We build feeding equipment to order, each job for a single maker of assembly machines. This job is a set of nine inline vibratory feeders. They carry small plastic parts in single file from the sorters to the pick-up points. We expect 40 sets a year. The next customer will want other lengths and heights, so little besides the tracks and stands should need redrawing. It is a middle-priced product.

The machine and its parts fix these sizes in mm:

| Lane | Track length | Track floor above table | Part, width × thickness |
|---|---|---|---|
| A | 238 | 272 | 11.5 × 3.6 |
| B | 242 | 274 | 11.5 × 3.6 |
| C | 208 | 212 | 1.5 thick, on edge |
| D | 222 | 214 | 9.5 × 3.6 |
| E | 286 | 240 | 25 × 4.6 |
| F | 323 | 159 | 16.5 × 4.6 |
| G | 196 | 207 | 9.5 × 3.6 |
| H | 292 | 275 | 25 × 4.6 |
| J | 319 | 159 | 16.5 × 4.6 |

Lanes A, C, G, H and J each need two places for the customer's fibre sensors, with heads up to 10 mm wide. The host gives each lane 220 V AC from its own controller, with adjustable voltage and frequency, fuse and stop. Its terminals and earth wire are M4. The hall is dry and reaches 40 °C, and the machine runs two shifts.

| Target | Limit |
|---|---|
| Parts on the track | 50 g (A–D, G), 100 g (E, F, H, J) |
| Feed speed, track full | at least 5 m/min |
| Shaking force into the table, per lane | at most 30 N peak |
| Height trim | ±5 mm |
| Track refitted after cleaning | within 0.2 mm sideways at its ends |
| Stand on the table | within 170 × 170 mm, M8 bolts |
| Mass of the set | at most 60 kg |

We saw, mill, turn, weld and assemble. Suppliers cut and bend sheet, cast, mould, grind, harden, plate and wind coils.

## Design

**What the lanes have in common**

The nine lanes differ in length, height and part, but all need the same small throw along the track. I split each feeder into a standard drive, a rail made for the lane and a stand made for the height. The next order then changes only the last two.

One drive size for everything would be simplest. If it suits the 323 mm rail, it weighs about 2 kg more than the short lanes need. Over five lanes that is 10 kg, which takes the set past the 60 kg limit before the stands grow to match. If it suits the short lanes, the long rails outweigh its counter mass and move too little (worked below). So I take two sizes: a 100 drive for A, B, C, D and G, and a 140 drive for E, F, H and J.

**Keeping the shake out of the table**

The obvious layout hangs the rail on leaf springs over a base bolted to the table. Rail A with its top tier weighs about 0.84 kg and has to swing about ±0.14 mm at 140 Hz. That takes 0.84 × (2π·140)² × 0.00014 = 91 N, all of it into the table, against a limit of 30 N.

So the drive gets three tiers. The rail and armature form the top one. The magnet, side plates and a thick bar form a counter mass of about 0.72 kg, which swings the opposite way. Thin isolation leaves carry the counter mass on the base. On the 100 drive these are two leaves, 32 mm wide and 0.3 mm thick, with 13.8 mm free between clamps. Their stiffness is 2 × 205 000 × 32 × 0.3³ / 13.8³ = 135 N/mm. The counter mass recoils 0.16 mm under rail A, so about 22 N reaches the table.

All leaves lean 15° from upright. The magnet draws the rail back and down, and the leaves throw it forward and up. Nothing slides or rolls, so there is nothing to grease.

**Drive leaves and magnet**

Each 100 drive has four drive leaves of 32 × 0.5 mm, 22.1 mm free: 4 × 205 000 × 32 × 0.5³ / 22.1³ ≈ 305 N/mm. With 0.84 kg against 0.72 kg, that resonates near 141 Hz. The 140 drive has 40 × 0.8 mm leaves, 31.5 mm free, which give about 540 N/mm and about 126 Hz under the heaviest rail.

At ±0.3 mm between the tiers, the small leaf carries 3 × 205 000 × 0.5 × 0.3 / 22.1² = 190 MPa and the large one 150 MPa. One leaf at each end with the stiffness of two would be 0.63 mm thick and carry a quarter more stress, so I keep pairs.

Bending the small leaves by 0.3 mm without resonance takes 92 N. Driven 4% under resonance, with an assumed 1% damping, it takes 305 × 0.3 × 0.081 = 7.4 N. A magnet that pulls from 0 to 15 N swings by 7.5 N, of which 7.2 N acts along the leaves' swing. That gives close to ±0.3 mm, with nothing to spare. The large drive runs 6% under and needs 19 N; its 40 N magnet gives 19 N in that direction. The host's adjustable frequency matters here: a new rail is tuned at the controller, not by changing leaves. The magnet pulls on each half wave, so 70 Hz gives 140 pulls a second.

Feed speed cannot exceed the rail's own forward speed. For A that is 0.138 mm × 2π × 135 × cos 15° = 113 mm/s, or 6.8 m/min. The small drive under rail J would have a ceiling of 5.2 m/min before any slip, which is too close to 5. These sums take the two tiers as free of the base. On the small drive the isolation leaves raise the resonance by about 7%, so it must be driven faster and closer to resonance; the rail then moves about 6% slower, and 24 to 25 N reaches the table.

**The air gap**

The poles stand 0.8 mm apart, and the stroke uses 0.29 mm of that. The core is screwed to a mount between the side plates. The mount's screws run in slots, so the gap can be set from closed to 1.8 mm, with a feeler gauge through a window in the side plate. The coil stays screwed to the bar while the core slides inside it, so the lead does not move when the gap is set.

The top plate lies only 1 mm above the 100 drive's armature and poles. I make it of stainless 304, because mild steel there would lead flux past the gap. The counterweight bar lies 2 mm under the armature, so a 4 mm groove lowers the steel directly under it to 6 mm.

**Pieces and how they are made**

At 40 sets a year no die or mould pays. Plates are laser-cut from S235, then drilled, milled or tapped where they mate. Bars are sawn and machined. Leaves are laser-cut from hardened spring strip and tumbled to round their edges. C45 clamp bars spread the load of two bolts at each seat.

The rails are milled from stainless 304. Five different channels would need five extrusion dies. In the flat rails, each channel is 0.4 to 0.5 mm wider and deeper than its part, and flares by 1 mm at the inlet. Two cover strips keep the parts in and leave a gap to see them by. A, G and J have notches in one wall and a 2 mm beam hole across the track. C and H have sight holes and threads for sensor brackets. C's rail stands on edge on an aluminium foot, with its parts in a 2 mm slot.

Two 3 mm dowels in the top plate locate each rail. E and H have channels so wide that only one row of screws fits, under the covers, so their covers must come off first.

**Stands**

The mass limit leaves room for solid columns between two 10 mm plates. They take their threads directly, where a tube would need welded and faced ends. Four levelling screws carry the drive above the head plate.

The foot of C, D and G reaches 58 mm along the track. On it the taller A and B would tip at about 10° until they are bolted down, so theirs reaches 100 mm, and they tip at about 18°.

F and J are too low for this. Their bases lie 6 mm above the head plate, and the earth lugs' screws hang 7.3 mm below the base. So the plate needs a window, just where a column would be screwed on. Their head plates stand on four M8 studs instead. The price is awkward bolting: the near table bolts must be M8 × 20 and go in upright through the 29 mm space between the plates.

**Wiring, assembly and service**

The coil's two-core lead runs under the mount, through a clip and out by a bush in one side plate, to two M4 fork terminals. The host's earth wire goes to the base. Two bonding wires lead on to the counter mass and the top tier, since dry leaf joints are no earth path to trust. The top tier's wire passes a deburred 10 mm hole in the counterweight bar, where a bush would not let the lug through. If it chafed through there, the rail would lose its earth, so a shrink sleeve with a 1 mm wall covers it from its upper lug to the base's opening, at least 15 mm below the hole. The sleeve is shrunk on before the wire goes in. J's drive stands end for end, so its base has the earth thread in the other edge.

Each tier stands on gauge blocks while its leaves are clamped, so they start unstrained. The order is base, counter mass with magnet, top tier, right leaf pack, the top tier's bonding wire, left leaf pack and the other bonding wire. Then the gap is set, the drive goes on its stand, and the rail and covers follow. The controller is tuned last, with parts on the rail.

**Check against the brief**

- Lane lengths, floor heights, part sizes and sensor places: met. Base, drive and rail add up to the listed floors, on A 208 + 60 + 4 = 272 mm. J's second notch is the tightest, 12 mm for a 10 mm head.
- Parts load and 5 m/min: to be tested. The ceiling is about 6.2 m/min on B, which has the heaviest rail on a small drive, and parts lag behind it. They must keep 81% of it; failing that, B needs a lighter rail or a heavier counter mass.
- Force into the table: to be tested. It is 22 to 25 N at ±0.3 mm stroke by calculation, but a full rail can widen the stroke, and the voltage must then come down. On the 100 drive the two tiers also swing on lines about 25 mm apart, which leaves a rocking couple of 80 N × 25 mm = 2 N·m. Across a 58 mm foot that is 34 N at each edge; if the buyer's 30 N covers this too, the foot must grow.
- Height trim: met. All can go down 5 mm. Upward, F and J have 9 mm and the others 5 to 7 mm before their stud or screw tips are flush with the nuts. G's column is 75 mm high for this, since 70 mm would leave it 2 mm; the studs of F and J are 65 mm long, since 60 mm would leave them 4 mm.
- Refitting a rail: met as drawn. The dowels have 0.02 mm of play each way, which grows to 0.10 mm at A's far end, 125 mm from the nearer dowel. From one side to the other that is the whole 0.2 mm, so 3.04 mm must be the upper limit for the width of hole and slot.
- Stand: met, 150 mm at most against 170, with slots for M8.
- Mass: met, 51 to 54 kg by estimate against 60.
- Two shifts at 40 °C: to be tested. I expect a coil hot spot near 90 °C at the normal gap and about 134 °C with the slots fully open, in a class F winding. The small leaves bend 8 million times in 16 hours, so their 190 MPa has yet to be set against the fatigue limit of laser-cut, tumbled strip.
- Middle price: open until material, bought parts and hours are costed.

Weak spots remain. No stop limits the stroke, so one must be added between top tier and counter mass, or the buyer asked to cap the voltage; a screw in the base limits only the counter mass, at ±0.83 mm. Rail J overhangs its screws by 170 mm and should ring near 250 Hz, about twice its drive frequency, so I want to see it run. If it rings, it needs a deeper section or a shorter overhang.

design.py (build123d, millimetres) builds the pieces and their assembly, and ends with product, the parts list, where each made piece names the folder of its shop programs. Its other words: bodies: what moves as one, the first standing still; joins: how the copies of a body hold; joints: a tree, each at 0 in the pose drawn; after: joints that move first; stops: copies that meet at the end of a range; cables: drawn only; order: each copy with the way it comes from, and how far; show: about six seconds of the product at work; stands: false if it is held, hung or bolted down; mounted: what a wall, door or bench holds; comes_out: pulls right out; bends: pressed aside as the other moves; part_of: the larger machine; yearly: how many are made in a year; spec: the ratings, loads, sizes and flows of such a product; drives: what moves each axis; tools: tool points with their payload. Part 1 of 2:

FILE: design.py
"""Nine inline vibratory feeders for one assembly machine: two sizes of drive, each feeder with its own rail and pedestal.

A drive has three tiers, joined at both ends by leaves that lean toward +x: the base, the counter mass with the magnet,
and the top plate with the armature. The magnet draws the rail back and down; the leaves throw it, and the parts, toward -x.
"""
from collections import defaultdict
from dataclasses import dataclass
from math import asin, atan2, cos, degrees, pi, radians, sin, tan

from build123d import *


# ---------------------------------------------------------------- standard sizes
PITCH = {3: 0.5, 4: 0.7, 5: 0.8, 6: 1, 8: 1.25}
TAP_DRILL = {3: 2.5, 4: 3.3, 5: 4.2, 6: 5, 8: 6.8}
CLEARANCE = {3: 3.4, 4: 4.5, 5: 5.5, 6: 6.6, 8: 9}
RUN_OUT = {3: 1.5, 4: 1.2, 5: 1.5, 6: 3}  # drilled beyond a blind thread, which itself runs two pitches or more past its screw's tip
COUNTERBORE = {3: (6.5, 3.5), 4: (8, 4.5)}  # ISO 4762: diameter, depth
COUNTERSINK = {4: 8.96, 6: 13.44}  # ISO 10642 head
CAP_HEAD = {3: (5.5, 2.5), 4: (7, 3), 5: (8.5, 4), 6: (10, 5)}  # ISO 4762: diameter, key
SUNK_KEY = {4: 2.5, 6: 4}
BUTTON_HEAD = {4: (7.6, 2.2, 0.35, 3.1)}  # ISO 7380: diameter, height, rim, flat
WASHERS = {4: ((9, 0.8), (7.6, 0.9)), 5: ((10, 1), (9.2, 1.2))}  # ISO 7089 flat, DIN 127 spring: outside, thickness
FLANGE_NUT = {5: (8, 5, 11.8, 1), 6: (10, 6, 14.2, 1.1), 8: (13, 8, 17.9, 1.2)}  # DIN 6923: flats, height, flange, its edge

DOWEL_GRIP, DOWEL_PILOT = 0.02, 0.2  # ISO 2338 m6: its hole is reamed, and first drilled, so much under size

# ---------------------------------------------------------------- drives
LEAN = 15  # of the leaves, from upright
SLOPE, COS, SIN = tan(radians(LEAN)), cos(radians(LEAN)), sin(radians(LEAN))
STROKE = 0.3  # each way at full voltage, rail against counter mass; a full rail adds 0.3 at most, and the poles stay apart
RECOIL = 0.15  # each way at work, counter mass against base
LIMIT_X, LIMIT_PLAY = 14, 0.8  # a screw in the base stands free in a hole of the counter mass, and takes a push or knock
RECOIL_LIMIT = LIMIT_PLAY / COS
AIR_GAP = 0.8
GAP_TRAVEL = 1  # each way, of the mount screws in their slots
NOTCH_PLAY = 1  # each side of a leaf in the base
TOP_X = 3  # middle of the top plate's rail screws
MOUNT_FACE = 18  # where the magnet's foot bears
MOUNT_SCREW_X = 24
LEAVES = 2  # drive leaves in a pack
BRACKET_T = 8  # the armature bracket's thickness
BRACKET_TOE = 13.5  # its end under the magnet's axis
BRACKET_SCREW, BRACKET_THREAD = (4, 12), 9.5  # two hang it from the top plate
FLUX_GROOVE = (12, 4)  # width and depth, across the counterweight bar under the armature
PLATE_CORNER = 1
COIL_PLAY = 0.3  # round the core's legs, which slide in the coil as the gap is set
COIL_SETBACK = (0.5, 1)  # behind the poles, clear of the feeler gauge, and ahead of the core's yoke
COIL_SOLE, COIL_INSET = 1.5, 1  # the thickness of the coil's mounting flange, and its room to each side plate
COIL_SCREW = (4, 10)  # holds that flange's tail and the lead's clip
COIL_INSERT = 5  # length of the two threaded brass inserts in the potting, under the winding

# ---------------------------------------------------------------- lead
LEAD_D, CORE_D = 5, 1.5
LEAD_BEND = 3 * LEAD_D  # radius, from under the magnet mount toward the bush
OUTLET_GRIP, OUTLET_D = 7, 7  # the nose of the coil's potting that holds the sheath, behind the winding: length, diameter
CORE_OFFSET = 1.1  # each core from the middle of the sheath
LEAD_HOLE = 8
BUSH_D, BUSH_FLARE = 8.4, 9.5  # its flared end lies in a countersink, inside the side plate
CLIP_BORE = 4  # the P-clip squeezes the sheath by a fifth
CLIP_W, CLIP_T, CLIP_REACH, CLIP_END, CLIP_HOLE = 10, 1.2, 10, 15, 4.4  # its width, band, lead to screw, lead to end, hole
CLIP_LEGS, CLIP_BEND = 2.6, 1  # over both legs, and the upper one's radius
TAIL, TAIL_SPREAD = 12, 4  # insulated cores past the sheath, and each one's way aside
SLEEVE_D, SLEEVE_L = 5.5, 11
FORK_W, FORK_L, FORK_T, FORK_GAP = 7, 9, 0.8, 4.3  # for an M4 stud

# ---------------------------------------------------------------- earthing
EARTH_SCREW = (4, 10)
EARTH_THREAD = 11  # in the base's far edge, for the host's earth wire
LUG_W, LUG_T, LUG_HOLE, LUG_REACH = 8, 1.6, 4.3, 14  # tube lug for an M4 stud: palm, its thickness, hole, hole to mouth
LUG_D, LUG_BARREL = 4.2, 7
BOND_D, BOND_BEND = 2.6, 9  # the wires that bond counter mass and top tier to the base, and their radius
BOND_SLEEVE = 4.6  # shrunk on the top tier's wire, where it passes the counterweight bar
BOND_RUN = LUG_REACH + BOND_BEND  # from a lug's screw to where its wire stands upright
COUNTER_BOND = (-26, -4)  # the screw under the counterweight bar
TOP_BOND = (4.5, 8.5)  # the screw on the armature bracket: its y, and how far it lies under the magnet's axis
BOND_HOLE = 10  # in the counterweight bar, for the top tier's lug and wire
BOND_ROOM = 6  # round wires, lugs and key, in the base's opening
BOND_TURNS = (35, 215)  # of the two lugs under the base

# ---------------------------------------------------------------- rails
COVER_T = 2
COVER_SCREW = (5, 8)
COVER_INSET = 19  # screws from the rail's ends and from the butt joint
COVER_JOINT = 0.3  # gap at the butt joint
NOTCH_L = 18  # room for the host's sensors
RAIL_CORNER = 0.5  # chamfer on the upright edges
SENSOR_SCREW = 3
BEAM_HOLE = 2  # from each notch through both walls, for the sensor's beam
LEAD_IN = (5, 1)  # length and flare of floor, walls and cover at the inlet
RAIL_PIN, RAIL_PIN_OUT = (3, 6), 2  # two dowels in the top plate locate the rail; their height
RAIL_PIN_HOLE, RAIL_PIN_SLOT, RAIL_PIN_DEPTH = 3.04, 5, 2.5  # a hole and a slot, milled in the rail's underside
BLADE_T, BLADE_SLOT = 10, 2  # a rail that stands on edge: its thickness, and the slot behind its strips
RAIL_FOOT = (116, 34, 6)  # the plate under it
BLADE_SCREW, BLADE_PITCH, BLADE_THREAD = (4, 12), 100, 8.5  # two come up through that plate
PART = (40, 25, 4.6)  # the oval caps in rail H
PART_RIM, PART_RECESS, PART_HOLE = 2.5, 2, (8, 18)
PARTS_X = (-35, 15, 57)

# ---------------------------------------------------------------- pedestals
PLATE_T = 10
PLATE_CHAMFER = 2
FOOT_SLOT = (19, 9)  # ISO 273 clearance for M8 table bolts
COLUMN_SCREW = (6, 20)
COLUMN_PITCH = 28
COLUMN_THREAD = 14
STUD = (8, 65)
STUD_PITCH = (106, 102)
STUD_FOOT = 1  # a stud's end above the table
BOLT_ACCESS = (27, 17)  # in a low stand's head plate, over the far slots: passes an M8 cap screw, its washer and its key
LUG_WINDOW = (60, 50)  # in that plate, for the lugs under the base


@dataclass(frozen=True)
class Drive:
    """A size of drive. Its origin is the middle of the base plate's top; its pieces are drawn in place."""
    size: int
    height: float
    base_l: float
    base_w: float
    base_t: float  # the counterweight bar is as thick
    level_pitch: tuple
    level_screw: tuple  # screws are (thread, length)
    limit_screw: tuple
    earth_x: float  # of the host's earth screw
    top_l: float
    top_w: float
    top_t: float
    shoulder: float  # from the left upper bolt row, along the seat, to the top plate's nose
    rail_xs: tuple  # screw rows, from their middle
    rail_y: float
    rail_h: float
    rail_screw: tuple
    rail_entry: float  # of that screw in the top plate
    rail_thread: float
    rail_pin_xs: tuple
    span: float  # between the spring seats
    lean_x: float  # middle of that span at z = 0
    bar_z: float
    upper_z: float  # upper bolt row
    side_z: tuple
    side_t: float
    side_pitch: float
    side_screw: tuple
    side_thread: float
    window: tuple  # over the air gap: width, height, z
    lead_x: float  # of the bush
    lead_z: float
    outlet_y: float  # at which the lead leaves the coil
    clip_at: tuple  # the coil's screw that holds the clip
    clip_turn: float  # the way that the clip's legs point
    leaf_w: float
    leaf_t: float
    shim_t: float  # isolation leaves and spacers
    clamp_h: float
    clamp_t: float
    bolt_pitch: float
    pack_bolt: tuple
    base_bolt: tuple
    bolt_thread: float
    block_h: float  # the top plate's two spring seats
    block_l: float  # of the right one
    armature_t: float
    armature_w: float
    armature_pitch: float
    armature_screw: tuple
    axis_z: float  # of the magnet
    core: tuple  # E core: height, depth, stack
    core_leg: float
    core_window: tuple  # depth, height
    coil_bolt: tuple  # two come up through the counterweight bar, and draw the coil's body down on it
    coil_bolt_at: tuple  # of one; the other is its mirror image
    foot: tuple  # the magnet's: thickness, width, height
    foot_pitch: float
    foot_screw: tuple
    mount_l: float
    mount_h: float
    mount_z: float
    mount_pitch: float
    mount_screw: tuple
    mount_thread: float
    hertz: float  # pulls a second, nominal
    amps: float
    turns: int
    pull: float  # newtons at the peak
    grams: tuple  # core, coil, armature
    payload: float  # kg of parts on the rail

    def middle(self, z):
        return self.lean_x + z * SLOPE

    def seat_x(self, end, z):
        return self.middle(z) + end * self.span / 2

    def seat(self, end, z):
        """The spring seat at height z, at the left (-1) or right (1) end: x across the drive, z out of the face."""
        return Plane((self.seat_x(end, z), 0, z), x_dir=(0, end, 0), z_dir=(end * COS, 0, -end * SIN))

    def slanted(self, z0, z1):
        """Side view of what reaches from seat to seat between two heights."""
        return [(self.seat_x(end, z), z) for end, z in ((-1, z0), (1, z0), (1, z1), (-1, z1))]

    lower_z = property(lambda d: -d.base_t / 2)
    top_z = property(lambda d: d.height - d.base_t)
    under_z = property(lambda d: d.top_z - d.top_t)
    block_z = property(lambda d: d.under_z - d.block_h)
    notch_w = property(lambda d: d.leaf_w + 2 * NOTCH_PLAY)
    pole_x = property(lambda d: MOUNT_FACE - d.foot[0] - d.core[1])
    bracket_x = property(lambda d: d.pole_x - AIR_GAP - d.armature_t)
    block_x = property(lambda d: d.seat_x(1, d.upper_z) - d.block_l)
    leg_x = property(lambda d: d.bracket_x - BRACKET_T)
    bar_top = property(lambda d: d.bar_z + d.base_t / 2)
    sole_z = property(lambda d: d.bar_top + COIL_SOLE)
    coil_x = property(lambda d: d.pole_x + COIL_SETBACK[0])
    coil_end = property(lambda d: d.pole_x + d.core_window[0] - COIL_SETBACK[1])
    coil_holes = property(lambda d: [(d.coil_bolt_at[0], side * d.coil_bolt_at[1]) for side in (-1, 1)])
    mount_back = property(lambda d: MOUNT_FACE + d.mount_l)
    outlet = property(lambda d: (d.outlet_y, d.sole_z + CLIP_T + CLIP_BORE / 2))
    groove_x = property(lambda d: d.bracket_x + d.armature_t / 2)
    grooved = property(lambda d: d.axis_z - d.core[0] / 2 - d.bar_top < FLUX_GROOVE[1])
    bracket_holes = property(lambda d: [(d.bracket_x - BRACKET_T / 2, y) for y in pair(d.armature_pitch)])
    rail_holes = property(lambda d: [(TOP_X + x, y) for x in d.rail_xs for y in (-d.rail_y, d.rail_y)])
    side_holes = property(lambda d: [(d.middle(d.bar_z) + k * d.side_pitch, d.bar_z) for k in (-1, 0, 1)])
    mount_holes = property(lambda d: [(MOUNT_SCREW_X, d.mount_z + z) for z in pair(d.mount_pitch)])
    rail_pins = property(lambda d: [(x, 0) for x in d.rail_pin_xs])
    top_bond = property(lambda d: (TOP_BOND[0], d.axis_z - TOP_BOND[1]))
    drops = property(lambda d: [(COUNTER_BOND[0] + BOND_RUN, COUNTER_BOND[1]), (d.leg_x - LUG_D / 2, TOP_BOND[0])])  # where the bonding wires pass the base
    bond_holes = property(lambda d: [(x - BOND_RUN * cos(radians(turn)), y - BOND_RUN * sin(radians(turn))) for (x, y), turn in zip(d.drops, BOND_TURNS)])
    limit_hole = property(lambda d: d.limit_screw[0] + 2 * LIMIT_PLAY)
    nose_x = property(lambda d: d.seat_x(1, d.top_z) - d.top_l)
    shoulder_z = property(lambda d: d.upper_z + d.shoulder * COS)
    window_at = property(lambda d: (d.pole_x - AIR_GAP / 2, d.window[2]))
    mount_slot = property(lambda d: (d.mount_screw[0] + 2 * GAP_TRAVEL, CLEARANCE[d.mount_screw[0]]))


SMALL = Drive(
    size=100, height=70, base_l=104, base_w=55, base_t=10, level_pitch=(90, 43), level_screw=(5, 70),
    top_l=96, top_w=34, top_t=5, shoulder=5, rail_xs=(-32.5, -25.5, 32.5), rail_y=10.5, rail_h=8, rail_screw=(3, 12),
    span=80, lean_x=-4, bar_z=17, upper_z=47,
    side_z=(8, 53), side_t=6, side_pitch=28, side_screw=(4, 10), side_thread=6.5, window=(6, 14, 36), lead_x=34.5, lead_z=27,
    leaf_w=32, clamp_h=9, clamp_t=4, bolt_pitch=17, pack_bolt=(4, 12), base_bolt=(4, 10),
    leaf_t=0.5, shim_t=0.3, bolt_thread=8.5, limit_screw=(6, 25),  # resonance at 139 to 149 Hz, by the rail's mass; driven 4% under it
    rail_entry=4.5, rail_thread=5.5, rail_pin_xs=(-35, 28), earth_x=20,
    block_h=13, block_l=16,  # upper spring seats
    armature_t=5, armature_w=20, armature_pitch=11, armature_screw=(3, 12),  # armature
    axis_z=39, core=(30, 20, 16), core_leg=7, core_window=(16.5, 8), foot=(4, 31, 12), foot_pitch=25, foot_screw=(3, 12),  # magnet
    coil_bolt=(3, 14), coil_bolt_at=(6, 12),  # its coil
    mount_l=12, mount_h=22, mount_z=40.5, mount_pitch=15, mount_screw=(4, 12), mount_thread=7,  # its mount
    outlet_y=-12.5, clip_at=(24.5, 7.5), clip_turn=180,  # the lead's way
    hertz=140, amps=0.05, turns=6400, pull=15, grams=(52, 40, 23), payload=0.05)  # ratings
LARGE = Drive(
    size=140, height=99, base_l=140, base_w=75, base_t=12, level_pitch=(125, 60), level_screw=(6, 80),
    top_l=132, top_w=45, top_t=6, shoulder=12.5, rail_xs=(-50, -36, 50), rail_y=14, rail_h=10, rail_screw=(4, 14),
    span=110, lean_x=-9, bar_z=26, upper_z=68,
    side_z=(17, 79), side_t=8, side_pitch=36, side_screw=(5, 16), side_thread=11, window=(7, 14, 59), lead_x=42, lead_z=45,
    leaf_w=40, clamp_h=12, clamp_t=6, bolt_pitch=23, pack_bolt=(5, 16), base_bolt=(5, 14),
    leaf_t=0.8, shim_t=0.4, bolt_thread=10, limit_screw=(6, 35),  # resonance at 126 to 130 Hz; driven 6% under it
    rail_entry=5.5, rail_thread=7.5, rail_pin_xs=(-48, 44), earth_x=0,
    block_h=19, block_l=15,  # upper spring seats
    armature_t=6, armature_w=28, armature_pitch=16, armature_screw=(4, 12),  # armature
    axis_z=58, core=(41, 27, 24), core_leg=13, core_window=(21, 8), foot=(6, 41, 16), foot_pitch=33, foot_screw=(4, 20),  # magnet
    coil_bolt=(3, 16), coil_bolt_at=(-8.5, 17),  # its coil
    mount_l=20, mount_h=35, mount_z=58, mount_pitch=26, mount_screw=(5, 16), mount_thread=9,  # its mount
    outlet_y=-18, clip_at=(22, -8), clip_turn=90,  # the lead's way
    hertz=120, amps=0.11, turns=3500, pull=40, grams=(170, 122, 52), payload=0.1)  # ratings
STAND_SCREW = (6, 35)  # holds a drive on a low stand
SUNK_SCREW = (4, 10)  # holds a rail whose covers lie over its screws
FOOT_SCREW = (3, 10)  # holds the foot of a rail that stands on edge


@dataclass(frozen=True)
class Rail:
    """A rail lying flat, about the middle of its underside, with the covers on its -y wall."""
    drive: Drive
    length: float
    width: float
    over: float  # x of the middle of the top plate's screws
    cover_w: float
    channel: tuple  # its walls' y
    edge: float = 4.5  # cover screws from the cover's edge
    rows: tuple = (0, -1)  # which of the top plate's screw rows it uses
    sides: tuple = (-1, 1)  # walls that are screwed down
    notches: tuple = ()  # x and length
    notch_depth: float = 8
    on_edge: bool = False  # it stands on a foot plate, covers to the front, and carries flat parts upright
    sights: tuple = ()  # sensor holes in the covers: x, y, diameter
    sensor_xs: tuple = ()  # tapped for sensor brackets
    sunk: bool = False  # its screws lie under the covers
    inlet: int = 1  # the end at which parts enter; at -1 the rail lies end for end on its drive

    height = property(lambda r: BLADE_T if r.on_edge else r.drive.rail_h)
    floor = property(lambda r: r.height - BLADE_SLOT if r.on_edge else r.height / 2)
    screw = property(lambda r: SUNK_SCREW if r.sunk else FOOT_SCREW if r.on_edge else r.drive.rail_screw)
    screw_z = property(lambda r: RAIL_FOOT[2] if r.on_edge else r.screw[1] - r.drive.rail_entry)  # where the heads bear
    pin_xs = property(lambda r: [r.over + r.inlet * (x - TOP_X) for x in r.drive.rail_pin_xs])
    beam_z = property(lambda r: (r.floor + r.height) / 2)
    cover_y = property(lambda r: -r.width / 2)
    stance = property(lambda r: Pos(0, (r.height + COVER_T) / 2, RAIL_FOOT[2] + r.width / 2) * Rot(90, 0, 0) if r.on_edge else Pos())
    blade_holes = property(lambda r: [(r.over + x, COVER_T / 2) for x in pair(BLADE_PITCH)])
    mount_holes = property(lambda r: [(r.over + r.drive.rail_xs[k], side * r.drive.rail_y) for k in r.rows for side in r.sides])
    cover_holes = property(lambda r: sorted((end * x, r.cover_y + r.edge) for end in (-1, 1) for x in (COVER_INSET, r.length / 2 - COVER_INSET)))
    sensor_holes = property(lambda r: [(x, r.cover_y + r.edge) for x in r.sensor_xs])


RAILS = {
    "A": Rail(SMALL, 238, 37, over=44, cover_w=23, channel=(-6, 6), notches=((-55, NOTCH_L), (52, NOTCH_L)), notch_depth=7),
    "B": Rail(SMALL, 242, 37, over=21, cover_w=22, channel=(-6, 6)),
    "C": Rail(SMALL, 208, 20, over=19, cover_w=16, channel=(2, 12), edge=7, on_edge=True,
              sights=((-75, 4.5, 4), (55, 4.5, 4)), sensor_xs=(-59, 38)),
    "D": Rail(SMALL, 222, 31, over=14, cover_w=17, channel=(-5, 5), rows=(1, -1)),
    "E": Rail(LARGE, 286, 40, over=14, cover_w=29, channel=(-9, 16.5), sides=(-1,), sunk=True),
    "F": Rail(LARGE, 323, 40, over=-17, cover_w=23, channel=(-8.5, 8.5), edge=6, inlet=-1),
    "G": Rail(SMALL, 196, 31, over=32.5, cover_w=17, channel=(-5, 5), notches=((-55, NOTCH_L), (42, NOTCH_L))),
    "H": Rail(LARGE, 292, 40, over=25, cover_w=29, channel=(-9, 16.5), rows=(1, -1), sides=(-1,), sunk=True,
              sights=((-127, 3, 4.5), (40, 3, 4.5)), sensor_xs=(-105, 63)),
    "J": Rail(LARGE, 319, 40, over=60, cover_w=23, channel=(-8.5, 8.5), edge=6, notches=((-34, NOTCH_L), (85, 12)), notch_depth=9, inlet=-1),
}


@dataclass(frozen=True)
class Pedestal:
    """A foot and a head plate, on a column or, without one, on four studs."""
    name: str
    foot: tuple
    slot: tuple  # mirrored about both axes: two slots, or four if it lies off both
    head: tuple
    column: tuple = ()


NARROW = Pedestal("narrow", foot=(58, 106), slot=(0, 35), head=(SMALL.base_l, SMALL.base_w), column=(55, 30))
TALL = Pedestal("tall", foot=(100, 106), slot=NARROW.slot, head=NARROW.head, column=NARROW.column)  # its longer foot keeps a high feeder from tipping before it is bolted down
DEEP = Pedestal("deep", foot=(75, 150), slot=(0, 60), head=(LARGE.base_l, LARGE.base_w), column=(75, 65))
WIDE = Pedestal("wide", foot=(131, 95), slot=(51, 19), head=DEEP.head, column=DEEP.column)
LOW = Pedestal("low", foot=(138, 130), slot=(22, 45.5), head=(138, 128))  # the far slots are reached from above; the near ones take ISO 4017 M8 x 20 bolts, which go in upright between the plates


@dataclass(frozen=True)
class Feeder:
    """A feeder where it stands: A to C at the back, D to F in the middle, G to J in front."""
    letter: str
    at: tuple
    heading: float
    pedestal: Pedestal
    head_z: float  # top of the head plate
    base_z: float  # top of the base plate
    lead: tuple  # its way from the bush, in the drive's frame; the terminals point at the last place
    facing: int = 1  # at -1 the drive stands end for end on its pedestal

    rail = property(lambda f: RAILS[f.letter])
    drive = property(lambda f: f.rail.drive)
    column_h = property(lambda f: f.head_z - 2 * PLATE_T)
    floor = property(lambda f: Pos(*f.at) * Rot(0, 0, f.heading))
    frame = property(lambda f: f.floor * Pos(0, 0, f.base_z) * Rot(0, 0, 180 * (f.facing < 0)))
    rail_frame = property(lambda f: f.frame * Pos(TOP_X, 0, f.drive.top_z) * Rot(0, 0, 180 * (f.rail.inlet < 0)) * Pos(-f.rail.over, 0))


FEEDERS = {feeder.letter: feeder for feeder in (
    Feeder("A", (-246, 114), -4, TALL, 160, 208, ((33, 50, 27), (27, 90, 27), (11, 130, 27), (-9, 159, 27), (-27, 183, 27))),
    Feeder("B", (76, 143), 0, TALL, 160, 210, ((29, 50, 27), (11, 72, 27), (-22, 91, 27), (-47, 110, 27), (-58, 135, 27), (-62, 165, 27))),
    Feeder("C", (389, 156), 2.5, NARROW, 85, 134, ((37, 50, 27), (41, 82, 27), (30, 101, 27), (8, 107, 27), (-22, 110, 27))),
    Feeder("D", (-377, -20), 0, NARROW, 100, 150, ((23, 45, 27), (-14, 73, 27), (-65, 119, 27), (-84, 143, 27), (-104, 163, 27), (-130, 180, 27))),
    Feeder("E", (-72, -33), -3, DEEP, 90, 148, ((45, 54, 44), (38, 74, 34), (18, 78, 14), (4, 74, -2), (-14, 64, -24))),
    Feeder("F", (381, -12), 0.5, LOW, 49, 67, ((49, 60, 44), (38, 78, 41), (-9, 70, 32), (-39, 63, 25))),
    Feeder("G", (-349, -213), -1, NARROW, 95, 143, ((26, 44, 27), (15, 73, 27), (-5, 87, 27), (-23, 77, 27), (-27, 64, 27), (-26, 33, 27))),
    Feeder("H", (-58, -213), 1.5, WIDE, 125, 183, ((46, 57, 43), (29, 86, 32), (17, 105, 25), (-7, 121, 18))),
    Feeder("J", (408, -223), 0, LOW, 49, 67, ((45, 52, 30), (50, 63, 0), (47, 79, -38), (34, 103, -60), (13, 128, -64), (-5, 145, -64), (-28, 165, -64)), facing=-1),
)}

UP = (Align.CENTER, Align.CENTER, Align.MIN)
DOWN = (Align.CENTER, Align.CENTER, Align.MAX)


# ---------------------------------------------------------------- features
def pair(pitch):
    return (-pitch / 2, pitch / 2)


def across(pitch):
    return [(x, 0) for x in pair(pitch)]


def corners(pitch):
    return [(x, y) for x in pair(pitch[0]) for y in pair(pitch[1])]


def foot_slots(p):
    return sorted(set(corners((2 * p.slot[0], 2 * p.slot[1]))))


def washers_t(size):
    return sum(thickness for _, thickness in WASHERS[size])


def flank(side, half, x, z):
    """A place on a face that looks toward -y (-1) or +y (1), with z out of that face."""
    return Location(Plane((x, side * half, z), x_dir=(1, 0, 0), z_dir=(0, side, 0)))


def blind_thread(size, depth):
    """A tapped hole under each of the current locations."""
    Cylinder(size / 2, depth, align=DOWN, mode=Mode.SUBTRACT)
    Cylinder(TAP_DRILL[size] / 2, depth + RUN_OUT[size], align=DOWN, mode=Mode.SUBTRACT)


def seat_holes(d, z):
    """Two threads in each of a tier's spring seats."""
    with Locations(d.seat(-1, z), d.seat(1, z)), Locations(*across(d.bolt_pitch)):
        blind_thread(d.pack_bolt[0], d.bolt_thread)


# ---------------------------------------------------------------- pedestal pieces
def make_foot_plate(p):
    with BuildPart() as plate:
        with BuildSketch() as plan:
            Rectangle(*p.foot)
            chamfer(plan.vertices(), PLATE_CHAMFER)
            with Locations(*foot_slots(p)):
                SlotOverall(*FOOT_SLOT, mode=Mode.SUBTRACT)
        extrude(amount=PLATE_T)
        if p.column:
            with Locations(Rot(180, 0, 0)), Locations(*across(COLUMN_PITCH)):
                CounterSinkHole(CLEARANCE[COLUMN_SCREW[0]] / 2, COUNTERSINK[COLUMN_SCREW[0]] / 2, counter_sink_angle=90)
        else:
            with Locations(*corners(STUD_PITCH)):
                Hole(STUD[0] / 2)
    return plate.part


def make_column(f):
    with BuildPart() as column:
        Box(*f.pedestal.column, f.column_h, align=UP)
        with Locations(Pos(0, 0, f.column_h), Rot(180, 0, 0)), Locations(*across(COLUMN_PITCH)):
            blind_thread(COLUMN_SCREW[0], COLUMN_THREAD)
    return column.part


def make_head_plate(p, d):
    with BuildPart() as plate:
        with BuildSketch() as plan:
            Rectangle(*p.head)
            chamfer(plan.vertices(), PLATE_CHAMFER)
            if not p.column:
                RectangleRounded(*LUG_WINDOW, BOND_ROOM, mode=Mode.SUBTRACT)
                with Locations(*((x, y) for x, y in foot_slots(p) if y > 0)):
                    SlotOverall(*BOLT_ACCESS, mode=Mode.SUBTRACT)
        extrude(amount=PLATE_T)
        if p.column:
            with Locations(Pos(0, 0, PLATE_T)), Locations(*across(COLUMN_PITCH)):
                CounterSinkHole(CLEARANCE[COLUMN_SCREW[0]] / 2, COUNTERSINK[COLUMN_SCREW[0]] / 2, counter_sink_angle=90)
        else:
            with Locations(*corners(STUD_PITCH)):
                Hole(CLEARANCE[STUD[0]] / 2)
        with Locations(*corners(d.level_pitch)):
            Hole(CLEARANCE[d.level_screw[0]] / 2)
    return plate.part


# ---------------------------------------------------------------- drive pieces
def make_base_plate(d, far=1):
    """The host's earth wire comes to the far edge, +y (1) or -y (-1)."""
    (right, _), (left, _) = d.drops
    left = min(left, COUNTER_BOND[0])
    with BuildPart() as base:
        with BuildSketch() as plan:
            Rectangle(d.base_l, d.base_w)
            chamfer(plan.vertices(), PLATE_CORNER)
            with Locations(((left + right) / 2, 0)):  # for the bonding wires
                RectangleRounded(right - left + 2 * BOND_ROOM, 2 * (TOP_BOND[0] + BOND_ROOM), BOND_ROOM, mode=Mode.SUBTRACT)
        extrude(amount=-d.base_t)
        with Locations(d.seat(-1, d.lower_z), d.seat(1, d.lower_z)):  # a notch down to each spring seat
            Box(d.notch_w, d.base_l, d.base_l, align=UP, mode=Mode.SUBTRACT)
        seat_holes(d, d.lower_z)
        with Locations(*corners(d.level_pitch)):
            Hole(d.level_screw[0] / 2)
        with Locations(*d.bond_holes):
            Hole(EARTH_SCREW[0] / 2)
        with Locations(flank(far, d.base_w / 2, d.earth_x, d.lower_z)):
            blind_thread(EARTH_SCREW[0], EARTH_THREAD)
        with Locations(Pos(LIMIT_X, 0, -d.base_t) * Rot(180, 0, 0)):  # tapped
            CounterSinkHole(d.limit_screw[0] / 2, COUNTERSINK[d.limit_screw[0]] / 2, counter_sink_angle=90)
    return base.part


def make_counterweight_bar(d):
    with BuildPart() as bar:
        with BuildSketch(Plane.XZ):
            Polygon(*d.slanted(d.bar_z - d.base_t / 2, d.bar_z + d.base_t / 2), align=None)
        extrude(amount=d.top_w / 2, both=True)
        seat_holes(d, d.bar_z)
        with Locations(*(flank(side, d.top_w / 2, x, z) for side in (-1, 1) for x, z in d.side_holes)):
            blind_thread(d.side_screw[0], d.side_thread)
        with Locations((LIMIT_X, 0)):
            Hole(d.limit_hole / 2)
        with Locations(COUNTER_BOND):
            Hole(EARTH_SCREW[0] / 2)
        with Locations(d.clip_at):
            Hole(COIL_SCREW[0] / 2)
        with Locations(*d.coil_holes):
            Hole(CLEARANCE[d.coil_bolt[0]] / 2)
        with Locations(d.drops[1]):
            Hole(BOND_HOLE / 2)
        if d.grooved:  # keeps the bar from leading the flux past the lower pole
            with Locations((d.groove_x, 0, d.bar_top)):
                Box(FLUX_GROOVE[0], d.top_w, FLUX_GROOVE[1], align=DOWN, mode=Mode.SUBTRACT)
    return bar.part


def make_side_plate(d):
    """Lies flat: its y is the drive's z."""
    with BuildPart() as plate:
        with BuildSketch() as view:
            Polygon(*d.slanted(*d.side_z), align=None)
            fillet(view.vertices(), PLATE_CORNER)
            with Locations(*d.mount_holes):  # slots that set the air gap
                SlotOverall(*d.mount_slot, mode=Mode.SUBTRACT)
            with Locations(d.window_at):  # for the feeler gauge
                SlotOverall(d.window[1], d.window[0], rotation=90, mode=Mode.SUBTRACT)
        extrude(amount=d.side_t)
        with Locations(*d.side_holes):
            Hole(CLEARANCE[d.side_screw[0]] / 2)
        with Locations((d.lead_x, d.lead_z, d.side_t)):
            CounterSinkHole(LEAD_HOLE / 2, BUSH_FLARE / 2, counter_sink_angle=90)
    return plate.part


def bolted_strip(d, rise, thickness):
    """A strip with a row of two bolt holes at the origin and, if it rises as a leaf does, another so much higher in the drive."""
    reach = rise / COS
    with BuildPart() as strip:
        with BuildSketch():
            with Locations((0, reach / 2)):
                RectangleRounded(d.leaf_w, reach + d.clamp_h, PLATE_CORNER)
            with Locations(*((0, y) for y in {0, reach})), Locations(*across(d.bolt_pitch)):
                Circle(CLEARANCE[d.pack_bolt[0]] / 2, mode=Mode.SUBTRACT)
        extrude(amount=thickness)
    return strip.part


def make_isolation_leaf(d):
    return bolted_strip(d, d.bar_z - d.lower_z, d.shim_t)


def make_drive_leaf(d):
    return bolted_strip(d, d.upper_z - d.bar_z, d.leaf_t)


def make_leaf_spacer(d):
    return bolted_strip(d, 0, d.shim_t)


def make_clamp_bar(d):
    return bolted_strip(d, 0, d.clamp_t)


def make_top_plate(d):
    """One piece with both upper spring seats. The right seat is its end; over the left one stands a nose that tapers square to the leaves."""
    root = (d.seat_x(-1, d.shoulder_z), d.shoulder_z)
    left, right, end, _ = d.slanted(d.block_z, d.top_z)
    with BuildPart() as plate:
        with BuildSketch(Plane.XZ):
            Polygon(left, right, end, (d.nose_x, d.top_z), (d.nose_x, root[1] + (root[0] - d.nose_x) * SLOPE), root, align=None)
            with Locations((d.leg_x, d.under_z)):  # room for the magnet
                Rectangle(d.block_x - d.leg_x, d.block_h, align=(Align.MIN, Align.MAX), mode=Mode.SUBTRACT)
        extrude(amount=d.top_w / 2, both=True)
        with Locations(*((0, y, d.under_z) for y in pair(d.leaf_w + d.top_w))):  # the seats swing clear of the side plates
            Box(2 * d.top_l, d.top_w, d.block_h, align=DOWN, mode=Mode.SUBTRACT)
        seat_holes(d, d.upper_z)
        with Locations(Pos(0, 0, d.top_z)):
            with Locations(*d.rail_holes):
                blind_thread(d.rail_screw[0], d.rail_thread)
            with Locations(*d.rail_pins):
                Hole((RAIL_PIN[0] - DOWEL_GRIP) / 2, d.top_z - d.shoulder_z)
            with Locations(*d.bracket_holes):
                CounterSinkHole(CLEARANCE[BRACKET_SCREW[0]] / 2, COUNTERSINK[BRACKET_SCREW[0]] / 2, counter_sink_angle=90)
    return plate.part


def make_armature_bracket(d):
    """Hangs in the corner behind the top plate's left seat."""
    with BuildPart() as bracket:
        with Locations((d.bracket_x, 0, d.under_z)):
            Box(BRACKET_T, d.armature_w, d.under_z - d.axis_z + BRACKET_TOE, align=(Align.MAX, Align.CENTER, Align.MAX))
        with Locations(Pos(0, 0, d.under_z)), Locations(*d.bracket_holes):
            blind_thread(BRACKET_SCREW[0], BRACKET_THREAD)
        with Locations(Plane.YZ.offset(d.bracket_x)):
            with Locations(*((y, d.axis_z) for y in pair(d.armature_pitch))):
                Hole(CLEARANCE[d.armature_screw[0]] / 2)
            with Locations(d.top_bond):
                Hole(EARTH_SCREW[0] / 2)
    return bracket.part


def make_magnet_mount(d):
    screw = d.foot_screw[0]
    with BuildPart() as mount:
        with Locations((MOUNT_FACE + d.mount_l / 2, 0, d.mount_z)):
            Box(d.mount_l, d.top_w, d.mount_h)
        with Locations(*(flank(side, d.top_w / 2, x, z) for side in (-1, 1) for x, z in d.mount_holes)):
            blind_thread(d.mount_screw[0], d.mount_thread)
        with Locations(Plane.YZ.offset(d.mount_back)):
            with Locations(*((y, d.axis_z) for y in pair(d.foot_pitch))):
                CounterBoreHole(CLEARANCE[screw] / 2, COUNTERBORE[screw][0] / 2, COUNTERBORE[screw][1])
    return mount.part


# ---------------------------------------------------------------- rail pieces
def sensor_notches(r):
    for x, length in r.notches:
        with Locations((x, -r.width / 2)):
            Rectangle(length, 2 * r.notch_depth, mode=Mode.SUBTRACT)


def dowel_seats(r):
    """A hole and a slot for the top plate's dowels."""
    with Locations((r.pin_xs[0], 0)):
        Circle(RAIL_PIN_HOLE / 2)
    with Locations((r.pin_xs[1], 0)):
        SlotOverall(RAIL_PIN_SLOT, RAIL_PIN_HOLE)


def make_rail_foot(r):
    with BuildPart() as foot:
        with BuildSketch() as plan:
            with Locations((r.over, 0)):
                Rectangle(*RAIL_FOOT[:2])
            chamfer(plan.vertices(), RAIL_CORNER)
        extrude(amount=RAIL_FOOT[2])
        with Locations(*r.mount_holes):
            Hole(CLEARANCE[r.screw[0]] / 2)
        with Locations(*r.blade_holes), Locations(Rot(180, 0, 0)):
            CounterSinkHole(CLEARANCE[BLADE_SCREW[0]] / 2, COUNTERSINK[BLADE_SCREW[0]] / 2, counter_sink_angle=90)
        with BuildSketch():
            dowel_seats(r)
        extrude(amount=RAIL_PIN_DEPTH, mode=Mode.SUBTRACT)
    return foot.part


def make_feed_rail(r):
    screw, flare = r.screw[0], LEAD_IN[1]
    mouth, throat = r.inlet * r.length / 2, r.inlet * (r.length / 2 - LEAD_IN[0])
    with BuildPart() as rail:
        with BuildSketch() as plan:
            Rectangle(r.length, r.width)
            chamfer(plan.vertices(), RAIL_CORNER)
            sensor_notches(r)
        extrude(amount=r.height)
        with Locations((0, sum(r.channel) / 2, r.floor)):
            Box(r.length, r.channel[1] - r.channel[0], r.height, align=UP, mode=Mode.SUBTRACT)
        with BuildPart(mode=Mode.SUBTRACT):  # the inlet's funnel
            with BuildSketch():
                Polygon((throat, r.channel[0]), (mouth, r.channel[0] - flare), (mouth, r.channel[1] + flare), (throat, r.channel[1]), align=None)
            extrude(amount=r.height, both=True)
            with BuildSketch(Plane.XZ):
                Polygon((throat, r.floor), (mouth, r.floor - flare), (mouth, r.height), (throat, r.height), align=None)
            extrude(amount=r.width, both=True, mode=Mode.INTERSECT)
        with Locations(*r.cover_holes):
            Hole(COVER_SCREW[0] / 2)
        for at in r.sensor_holes:
            with Locations(at):
                Hole(SENSOR_SCREW / 2)
        for x, _ in r.notches:
            with Locations(flank(1, r.width / 2, x, r.beam_z)):
                Hole(BEAM_HOLE / 2, r.width)
        if r.on_edge:
            with Locations(*((x, y) for x, y, _ in r.sights)):
                Hole(BEAM_HOLE / 2)
            with Locations(*(flank(-1, r.width / 2, x, r.height / 2) for x, _ in r.blade_holes)):
                blind_thread(BLADE_SCREW[0], BLADE_THREAD)
        else:
            with Locations(Pos(0, 0, r.height)), Locations(*r.mount_holes):
                CounterBoreHole(CLEARANCE[screw] / 2, COUNTERBORE[screw][0] / 2, r.height - r.screw_z)
            with BuildSketch():
                dowel_seats(r)
            extrude(amount=RAIL_PIN_DEPTH, mode=Mode.SUBTRACT)
    return rail.part


def make_cover_strip(r, end):
    """Covers the left (-1) or right (1) half of a rail, and leaves a gap to see the parts by."""
    holes = [(*at, CLEARANCE[COVER_SCREW[0]]) for at in r.cover_holes] + [(*at, CLEARANCE[SENSOR_SCREW]) for at in r.sensor_holes] + list(r.sights)
    if not (r.sunk or r.on_edge):  # such a rail comes off with its covers on
        holes += [(x, y, COUNTERBORE[r.screw[0]][0]) for x, y in r.mount_holes if y < 0]
    with BuildPart() as strip:
        with BuildSketch():
            with Locations((end * (r.length + COVER_JOINT) / 4, r.cover_y + r.cover_w / 2)):
                Rectangle((r.length - COVER_JOINT) / 2, r.cover_w)
            sensor_notches(r)
            for x, y, size in holes:
                with Locations((x, y)):
                    Circle(size / 2, mode=Mode.SUBTRACT)
        extrude(amount=COVER_T)
        if end == r.inlet:
            with BuildSketch(Plane.XZ), Locations((end * r.length / 2, 0)):
                Polygon((0, 0), (0, LEAD_IN[1]), (-end * LEAD_IN[0], 0), align=None)
            extrude(amount=r.width, both=True, mode=Mode.SUBTRACT)
    return strip.part


# ---------------------------------------------------------------- bought pieces
def make_magnet_core(d):
    """A stack of E laminations with a tapped foot welded across its back."""
    (height, depth, stack), (window_l, window_h) = d.core, d.core_window
    with BuildPart() as core:
        with BuildSketch(Plane.XZ):
            with Locations((d.pole_x + depth / 2, d.axis_z)):
                Rectangle(depth, height)
            with Locations(*((d.pole_x + window_l / 2, d.axis_z + z) for z in pair(d.core_leg + window_h))):
                Rectangle(window_l, window_h, mode=Mode.SUBTRACT)
        extrude(amount=stack / 2, both=True)
        with BuildSketch(Plane.YZ.offset(MOUNT_FACE)), Locations((0, d.axis_z)):
            Rectangle(*d.foot[1:])
            with Locations(*across(d.foot_pitch)):
                Circle(d.foot_screw[0] / 2, mode=Mode.SUBTRACT)
        extrude(amount=-d.foot[0])
    return core.part


def make_magnet_coil(d):
    """The winding, potted on its mounting flange, with ways for the core's centre and lower legs; the lead's sheath ends in the potting."""
    (height, _, stack), window_h, width = d.core, d.core_window[1], d.top_w - 2 * COIL_INSET
    outer_leg = (height - d.core_leg) / 2 - window_h
    with BuildPart() as coil:
        with BuildSketch(Plane.YZ.offset(d.coil_x)) as front:
            with Locations((0, d.bar_top)):
                Rectangle(width, d.axis_z + d.core_leg / 2 + window_h - COIL_PLAY - d.bar_top, align=(Align.CENTER, Align.MIN))
            fillet(front.vertices().group_by(Axis.Y)[-1], window_h)
            for z, leg in ((d.axis_z, d.core_leg), (d.axis_z - (height - outer_leg) / 2, outer_leg)):
                with Locations((0, z)):
                    Rectangle(stack + 2 * COIL_PLAY, leg + 2 * COIL_PLAY, mode=Mode.SUBTRACT)
        extrude(amount=d.coil_end - d.coil_x)
        with Locations((d.coil_end, 0, d.bar_top)):
            Box(d.lead_x + LEAD_D / 2 - d.coil_end, width, COIL_SOLE, align=(Align.MIN, Align.CENTER, Align.MIN))
        with Locations(d.clip_at):
            Hole(CLEARANCE[COIL_SCREW[0]] / 2)
        with Locations(*((x, y, d.bar_top) for x, y in d.coil_holes)):
            Cylinder(d.coil_bolt[0] / 2, COIL_INSERT, align=UP, mode=Mode.SUBTRACT)
        with BuildSketch(Plane.YZ.offset(d.coil_end)), Locations(d.outlet):
            Circle(OUTLET_D / 2)
            Rectangle(OUTLET_D, d.outlet[1] - d.sole_z, align=(Align.CENTER, Align.MAX))
            Circle(LEAD_D / 2, mode=Mode.SUBTRACT)
        extrude(amount=OUTLET_GRIP)
    return coil.part


def make_armature(d):
    """The magnet's I piece, lying with its pole face up."""
    with BuildPart() as armature:
        with BuildSketch():
            RectangleRounded(d.armature_w, d.core[0], PLATE_CORNER)
        extrude(amount=d.armature_t)
        with Locations(*across(d.armature_pitch)):
            Hole(d.armature_screw[0] / 2)
    return armature.part


def make_lead_bush(d):
    with BuildPart() as bush:
        Cone(LEAD_HOLE / 2, BUSH_FLARE / 2, (BUSH_FLARE - LEAD_HOLE) / 2, align=DOWN)
        Cylinder(BUSH_D / 2, d.side_t, align=DOWN)
        Hole(LEAD_D / 2)
    return bush.part


def make_lead_clip():
    """A P-clip on z = 0; the lead runs along y, and the legs point to +x."""
    eye, knee = (CLIP_BORE + CLIP_T) / 2, CLIP_BEND + CLIP_T / 2  # radii, to the middle of the band
    eye_z, leg_z = eye + CLIP_T / 2, CLIP_LEGS - CLIP_T / 2
    fall = degrees(asin((eye_z - leg_z - knee) / (eye + knee)))
    knee_x = (eye + knee) * cos(radians(fall))
    with BuildPart() as clip:
        with BuildLine(Plane.XZ) as band:
            Line((CLIP_END, CLIP_T / 2), (0, CLIP_T / 2))
            CenterArc((0, eye_z), eye, -90, -270 - fall)
            CenterArc((knee_x, leg_z + knee), knee, 180 - fall, 90 + fall)
            Line((knee_x, leg_z), (CLIP_END, leg_z))
        with BuildSketch(Plane((CLIP_END, 0, CLIP_T / 2), x_dir=(0, 1, 0), z_dir=(-1, 0, 0))):
            Rectangle(CLIP_W, CLIP_T)
        sweep(path=band.line)
        with Locations((CLIP_REACH, 0)):
            Hole(CLIP_HOLE / 2)
        fillet(clip.edges().filter_by(Axis.Z).group_by(Axis.X)[-1], 0.4 * CLIP_W)
    return clip.part


def make_earth_lug():
    """A tube lug about its screw hole, on z = 0; the wire comes from +x."""
    with BuildPart() as lug:
        with BuildSketch():
            Circle(LUG_W / 2)
            Rectangle(LUG_REACH - LUG_BARREL, LUG_D, align=(Align.MIN, Align.CENTER))
            Circle(LUG_HOLE / 2, mode=Mode.SUBTRACT)
        extrude(amount=LUG_T)
        with Locations(Plane.YZ.offset(LUG_REACH)), Locations((0, LUG_D / 2)):
            Cylinder(LUG_D / 2, LUG_BARREL + LUG_T, align=DOWN)
            Cylinder(BOND_D / 2, LUG_BARREL, align=DOWN, mode=Mode.SUBTRACT)
    return lug.part


def make_terminal_sleeve():
    with BuildPart() as sleeve:
        Cylinder(SLEEVE_D / 2, SLEEVE_L, align=UP)
        chamfer(sleeve.edges().sort_by(Axis.Z)[-1], FORK_T)
        Hole(CORE_D / 2 + FORK_T)
    return sleeve.part


def make_fork_terminal():
    with BuildPart() as fork:
        Cylinder(CORE_D / 2 + FORK_T, SLEEVE_L, align=UP)
        Cylinder(CORE_D / 2, SLEEVE_L - FORK_T, align=UP, mode=Mode.SUBTRACT)
        with BuildSketch(Plane.XZ):
            with Locations((0, SLEEVE_L + FORK_L / 2)):
                RectangleRounded(FORK_W, FORK_L, FORK_T)
            with Locations((0, SLEEVE_L + FORK_L)):
                SlotOverall(FORK_L + FORK_GAP, FORK_GAP, rotation=90, mode=Mode.SUBTRACT)
        extrude(amount=FORK_T / 2, both=True)
    return fork.part


def make_fed_part():
    with BuildPart() as cap:
        with BuildSketch():
            SlotOverall(*PART[:2])
        extrude(amount=PART[2])
        with BuildSketch(Plane.XY.offset(PART[2])):
            SlotOverall(PART[0] - 2 * PART_RIM, PART[1] - 2 * PART_RIM)
        extrude(amount=-PART_RECESS, mode=Mode.SUBTRACT)
        with BuildSketch():
            SlotOverall(PART_HOLE[1], PART_HOLE[0], rotation=90)
        extrude(amount=PART[2], mode=Mode.SUBTRACT)
    return cap.part


def make_cap_screw(size, length):
    head, key = CAP_HEAD[size]
    with BuildPart() as screw:
        Cylinder(head / 2, size, align=UP)
        Cylinder(size / 2, length, align=DOWN)
        rims = screw.edges().filter_by(GeomType.CIRCLE).sort_by(Axis.Z)
        chamfer([rims[0], rims[-1]], size / 10)
        with BuildSketch(Plane.XY.offset(size)):
            RegularPolygon(key / 2, 6, major_radius=False)
        extrude(amount=-0.55 * size, mode=Mode.SUBTRACT)
    return screw.part


def make_washer_screw(size, length):
    """A cap screw with a captive spring washer and flat washer, drawn tight; the flat one stands on z = 0."""
    (flat_d, flat_t), (spring_d, _) = WASHERS[size]
    plain = make_cap_screw(size, length)
    with BuildPart() as screw:
        Cylinder(flat_d / 2, flat_t, align=UP)
        Cylinder(spring_d / 2, washers_t(size), align=UP)
        with Locations((0, 0, washers_t(size))):
            add(plain)
    return screw.part


def make_countersunk_screw(size, length):
    head = COUNTERSINK[size]
    with BuildPart() as screw:
        Cone(size / 2, head / 2, (head - size) / 2, align=DOWN)
        Cylinder(size / 2, length, align=DOWN)
        chamfer(screw.edges().sort_by(Axis.Z)[0], size / 10)
        with BuildSketch():
            RegularPolygon(SUNK_KEY[size] / 2, 6, major_radius=False)
        extrude(amount=-0.45 * size, mode=Mode.SUBTRACT)
    return screw.part


def make_button_screw(size, length):
    head, height, rim, flat = BUTTON_HEAD[size]
    with BuildPart() as screw:
        with BuildSketch(Plane.XZ):
            with BuildLine():
                Polyline((flat / 2, height), (0, height), (0, 0), (head / 2, 0), (head / 2, rim))
                RadiusArc((flat / 2, height), (head / 2, rim), size)
            make_face()
        revolve()
        Cylinder(size / 2, length, align=DOWN)
        chamfer(screw.edges().sort_by(Axis.Z)[0], size / 10)
        with BuildSketch(Plane.XY.offset(height)):
            RegularPolygon(SUNK_KEY[size] / 2, 6, major_radius=False)
        extrude(amount=-size / 3, mode=Mode.SUBTRACT)
    return screw.part


def make_stud(size, length):
    with BuildPart() as stud:
        Cylinder(size / 2, length, align=DOWN)
        chamfer(stud.edges().filter_by(GeomType.CIRCLE), PITCH[size] / 2)
    return stud.part


def make_dowel_pin(size, length):
    with BuildPart() as pin:
        Cylinder(size / 2, length, align=UP)
        chamfer(pin.edges().filter_by(GeomType.CIRCLE), size / 10)
    return pin.part


def make_flange_nut(size):
    flats, height, flange, edge = FLANGE_NUT[size]
    with BuildPart() as nut:
        with BuildSketch():
            RegularPolygon(flats / 2, 6, major_radius=False)
        extrude(amount=height)
        Cone(0.475 * flats + height * tan(radians(60)), 0.475 * flats, height, align=UP, mode=Mode.INTERSECT)
        Cylinder(flange / 2, edge, align=UP)
        Hole(size / 2)
    return nut.part


# ---------------------------------------------------------------- fitting
LOCKED = ("Cap screw", "Button screw", "Countersunk screw", "Spring bolt", "Limit screw")  # by thread lock; studs and levelling screws by a serrated jam nut, the others by spring washers


def metric(screw):
    return f"M{screw[0]}x{screw[1]}"


def named(kind, screw):
    return f"{kind} {metric(screw)}" + ", thread lock" * (kind in LOCKED)


def point(frame, *at):
    return [round(v, 4) for v in (frame * Pos(*at)).position]


def way(frame, *toward):
    return [round(v, 6) for v in ((frame * Pos(*toward)).position - frame.position).normalized()]


def entry(frame, moves):
    """The way out of a place: one straight move or several."""
    if len(moves) == 1:
        return {"from": way(frame, *moves[0]), "travel": round(Vector(*moves[0]).length, 2)}
    return {"path": [[round(v, 4) for v in (frame * Pos(*move)).position - frame.position] for move in moves]}


PLACES = defaultdict(list)  # piece: where its copies stand
BODIES = defaultdict(list, frame=[])
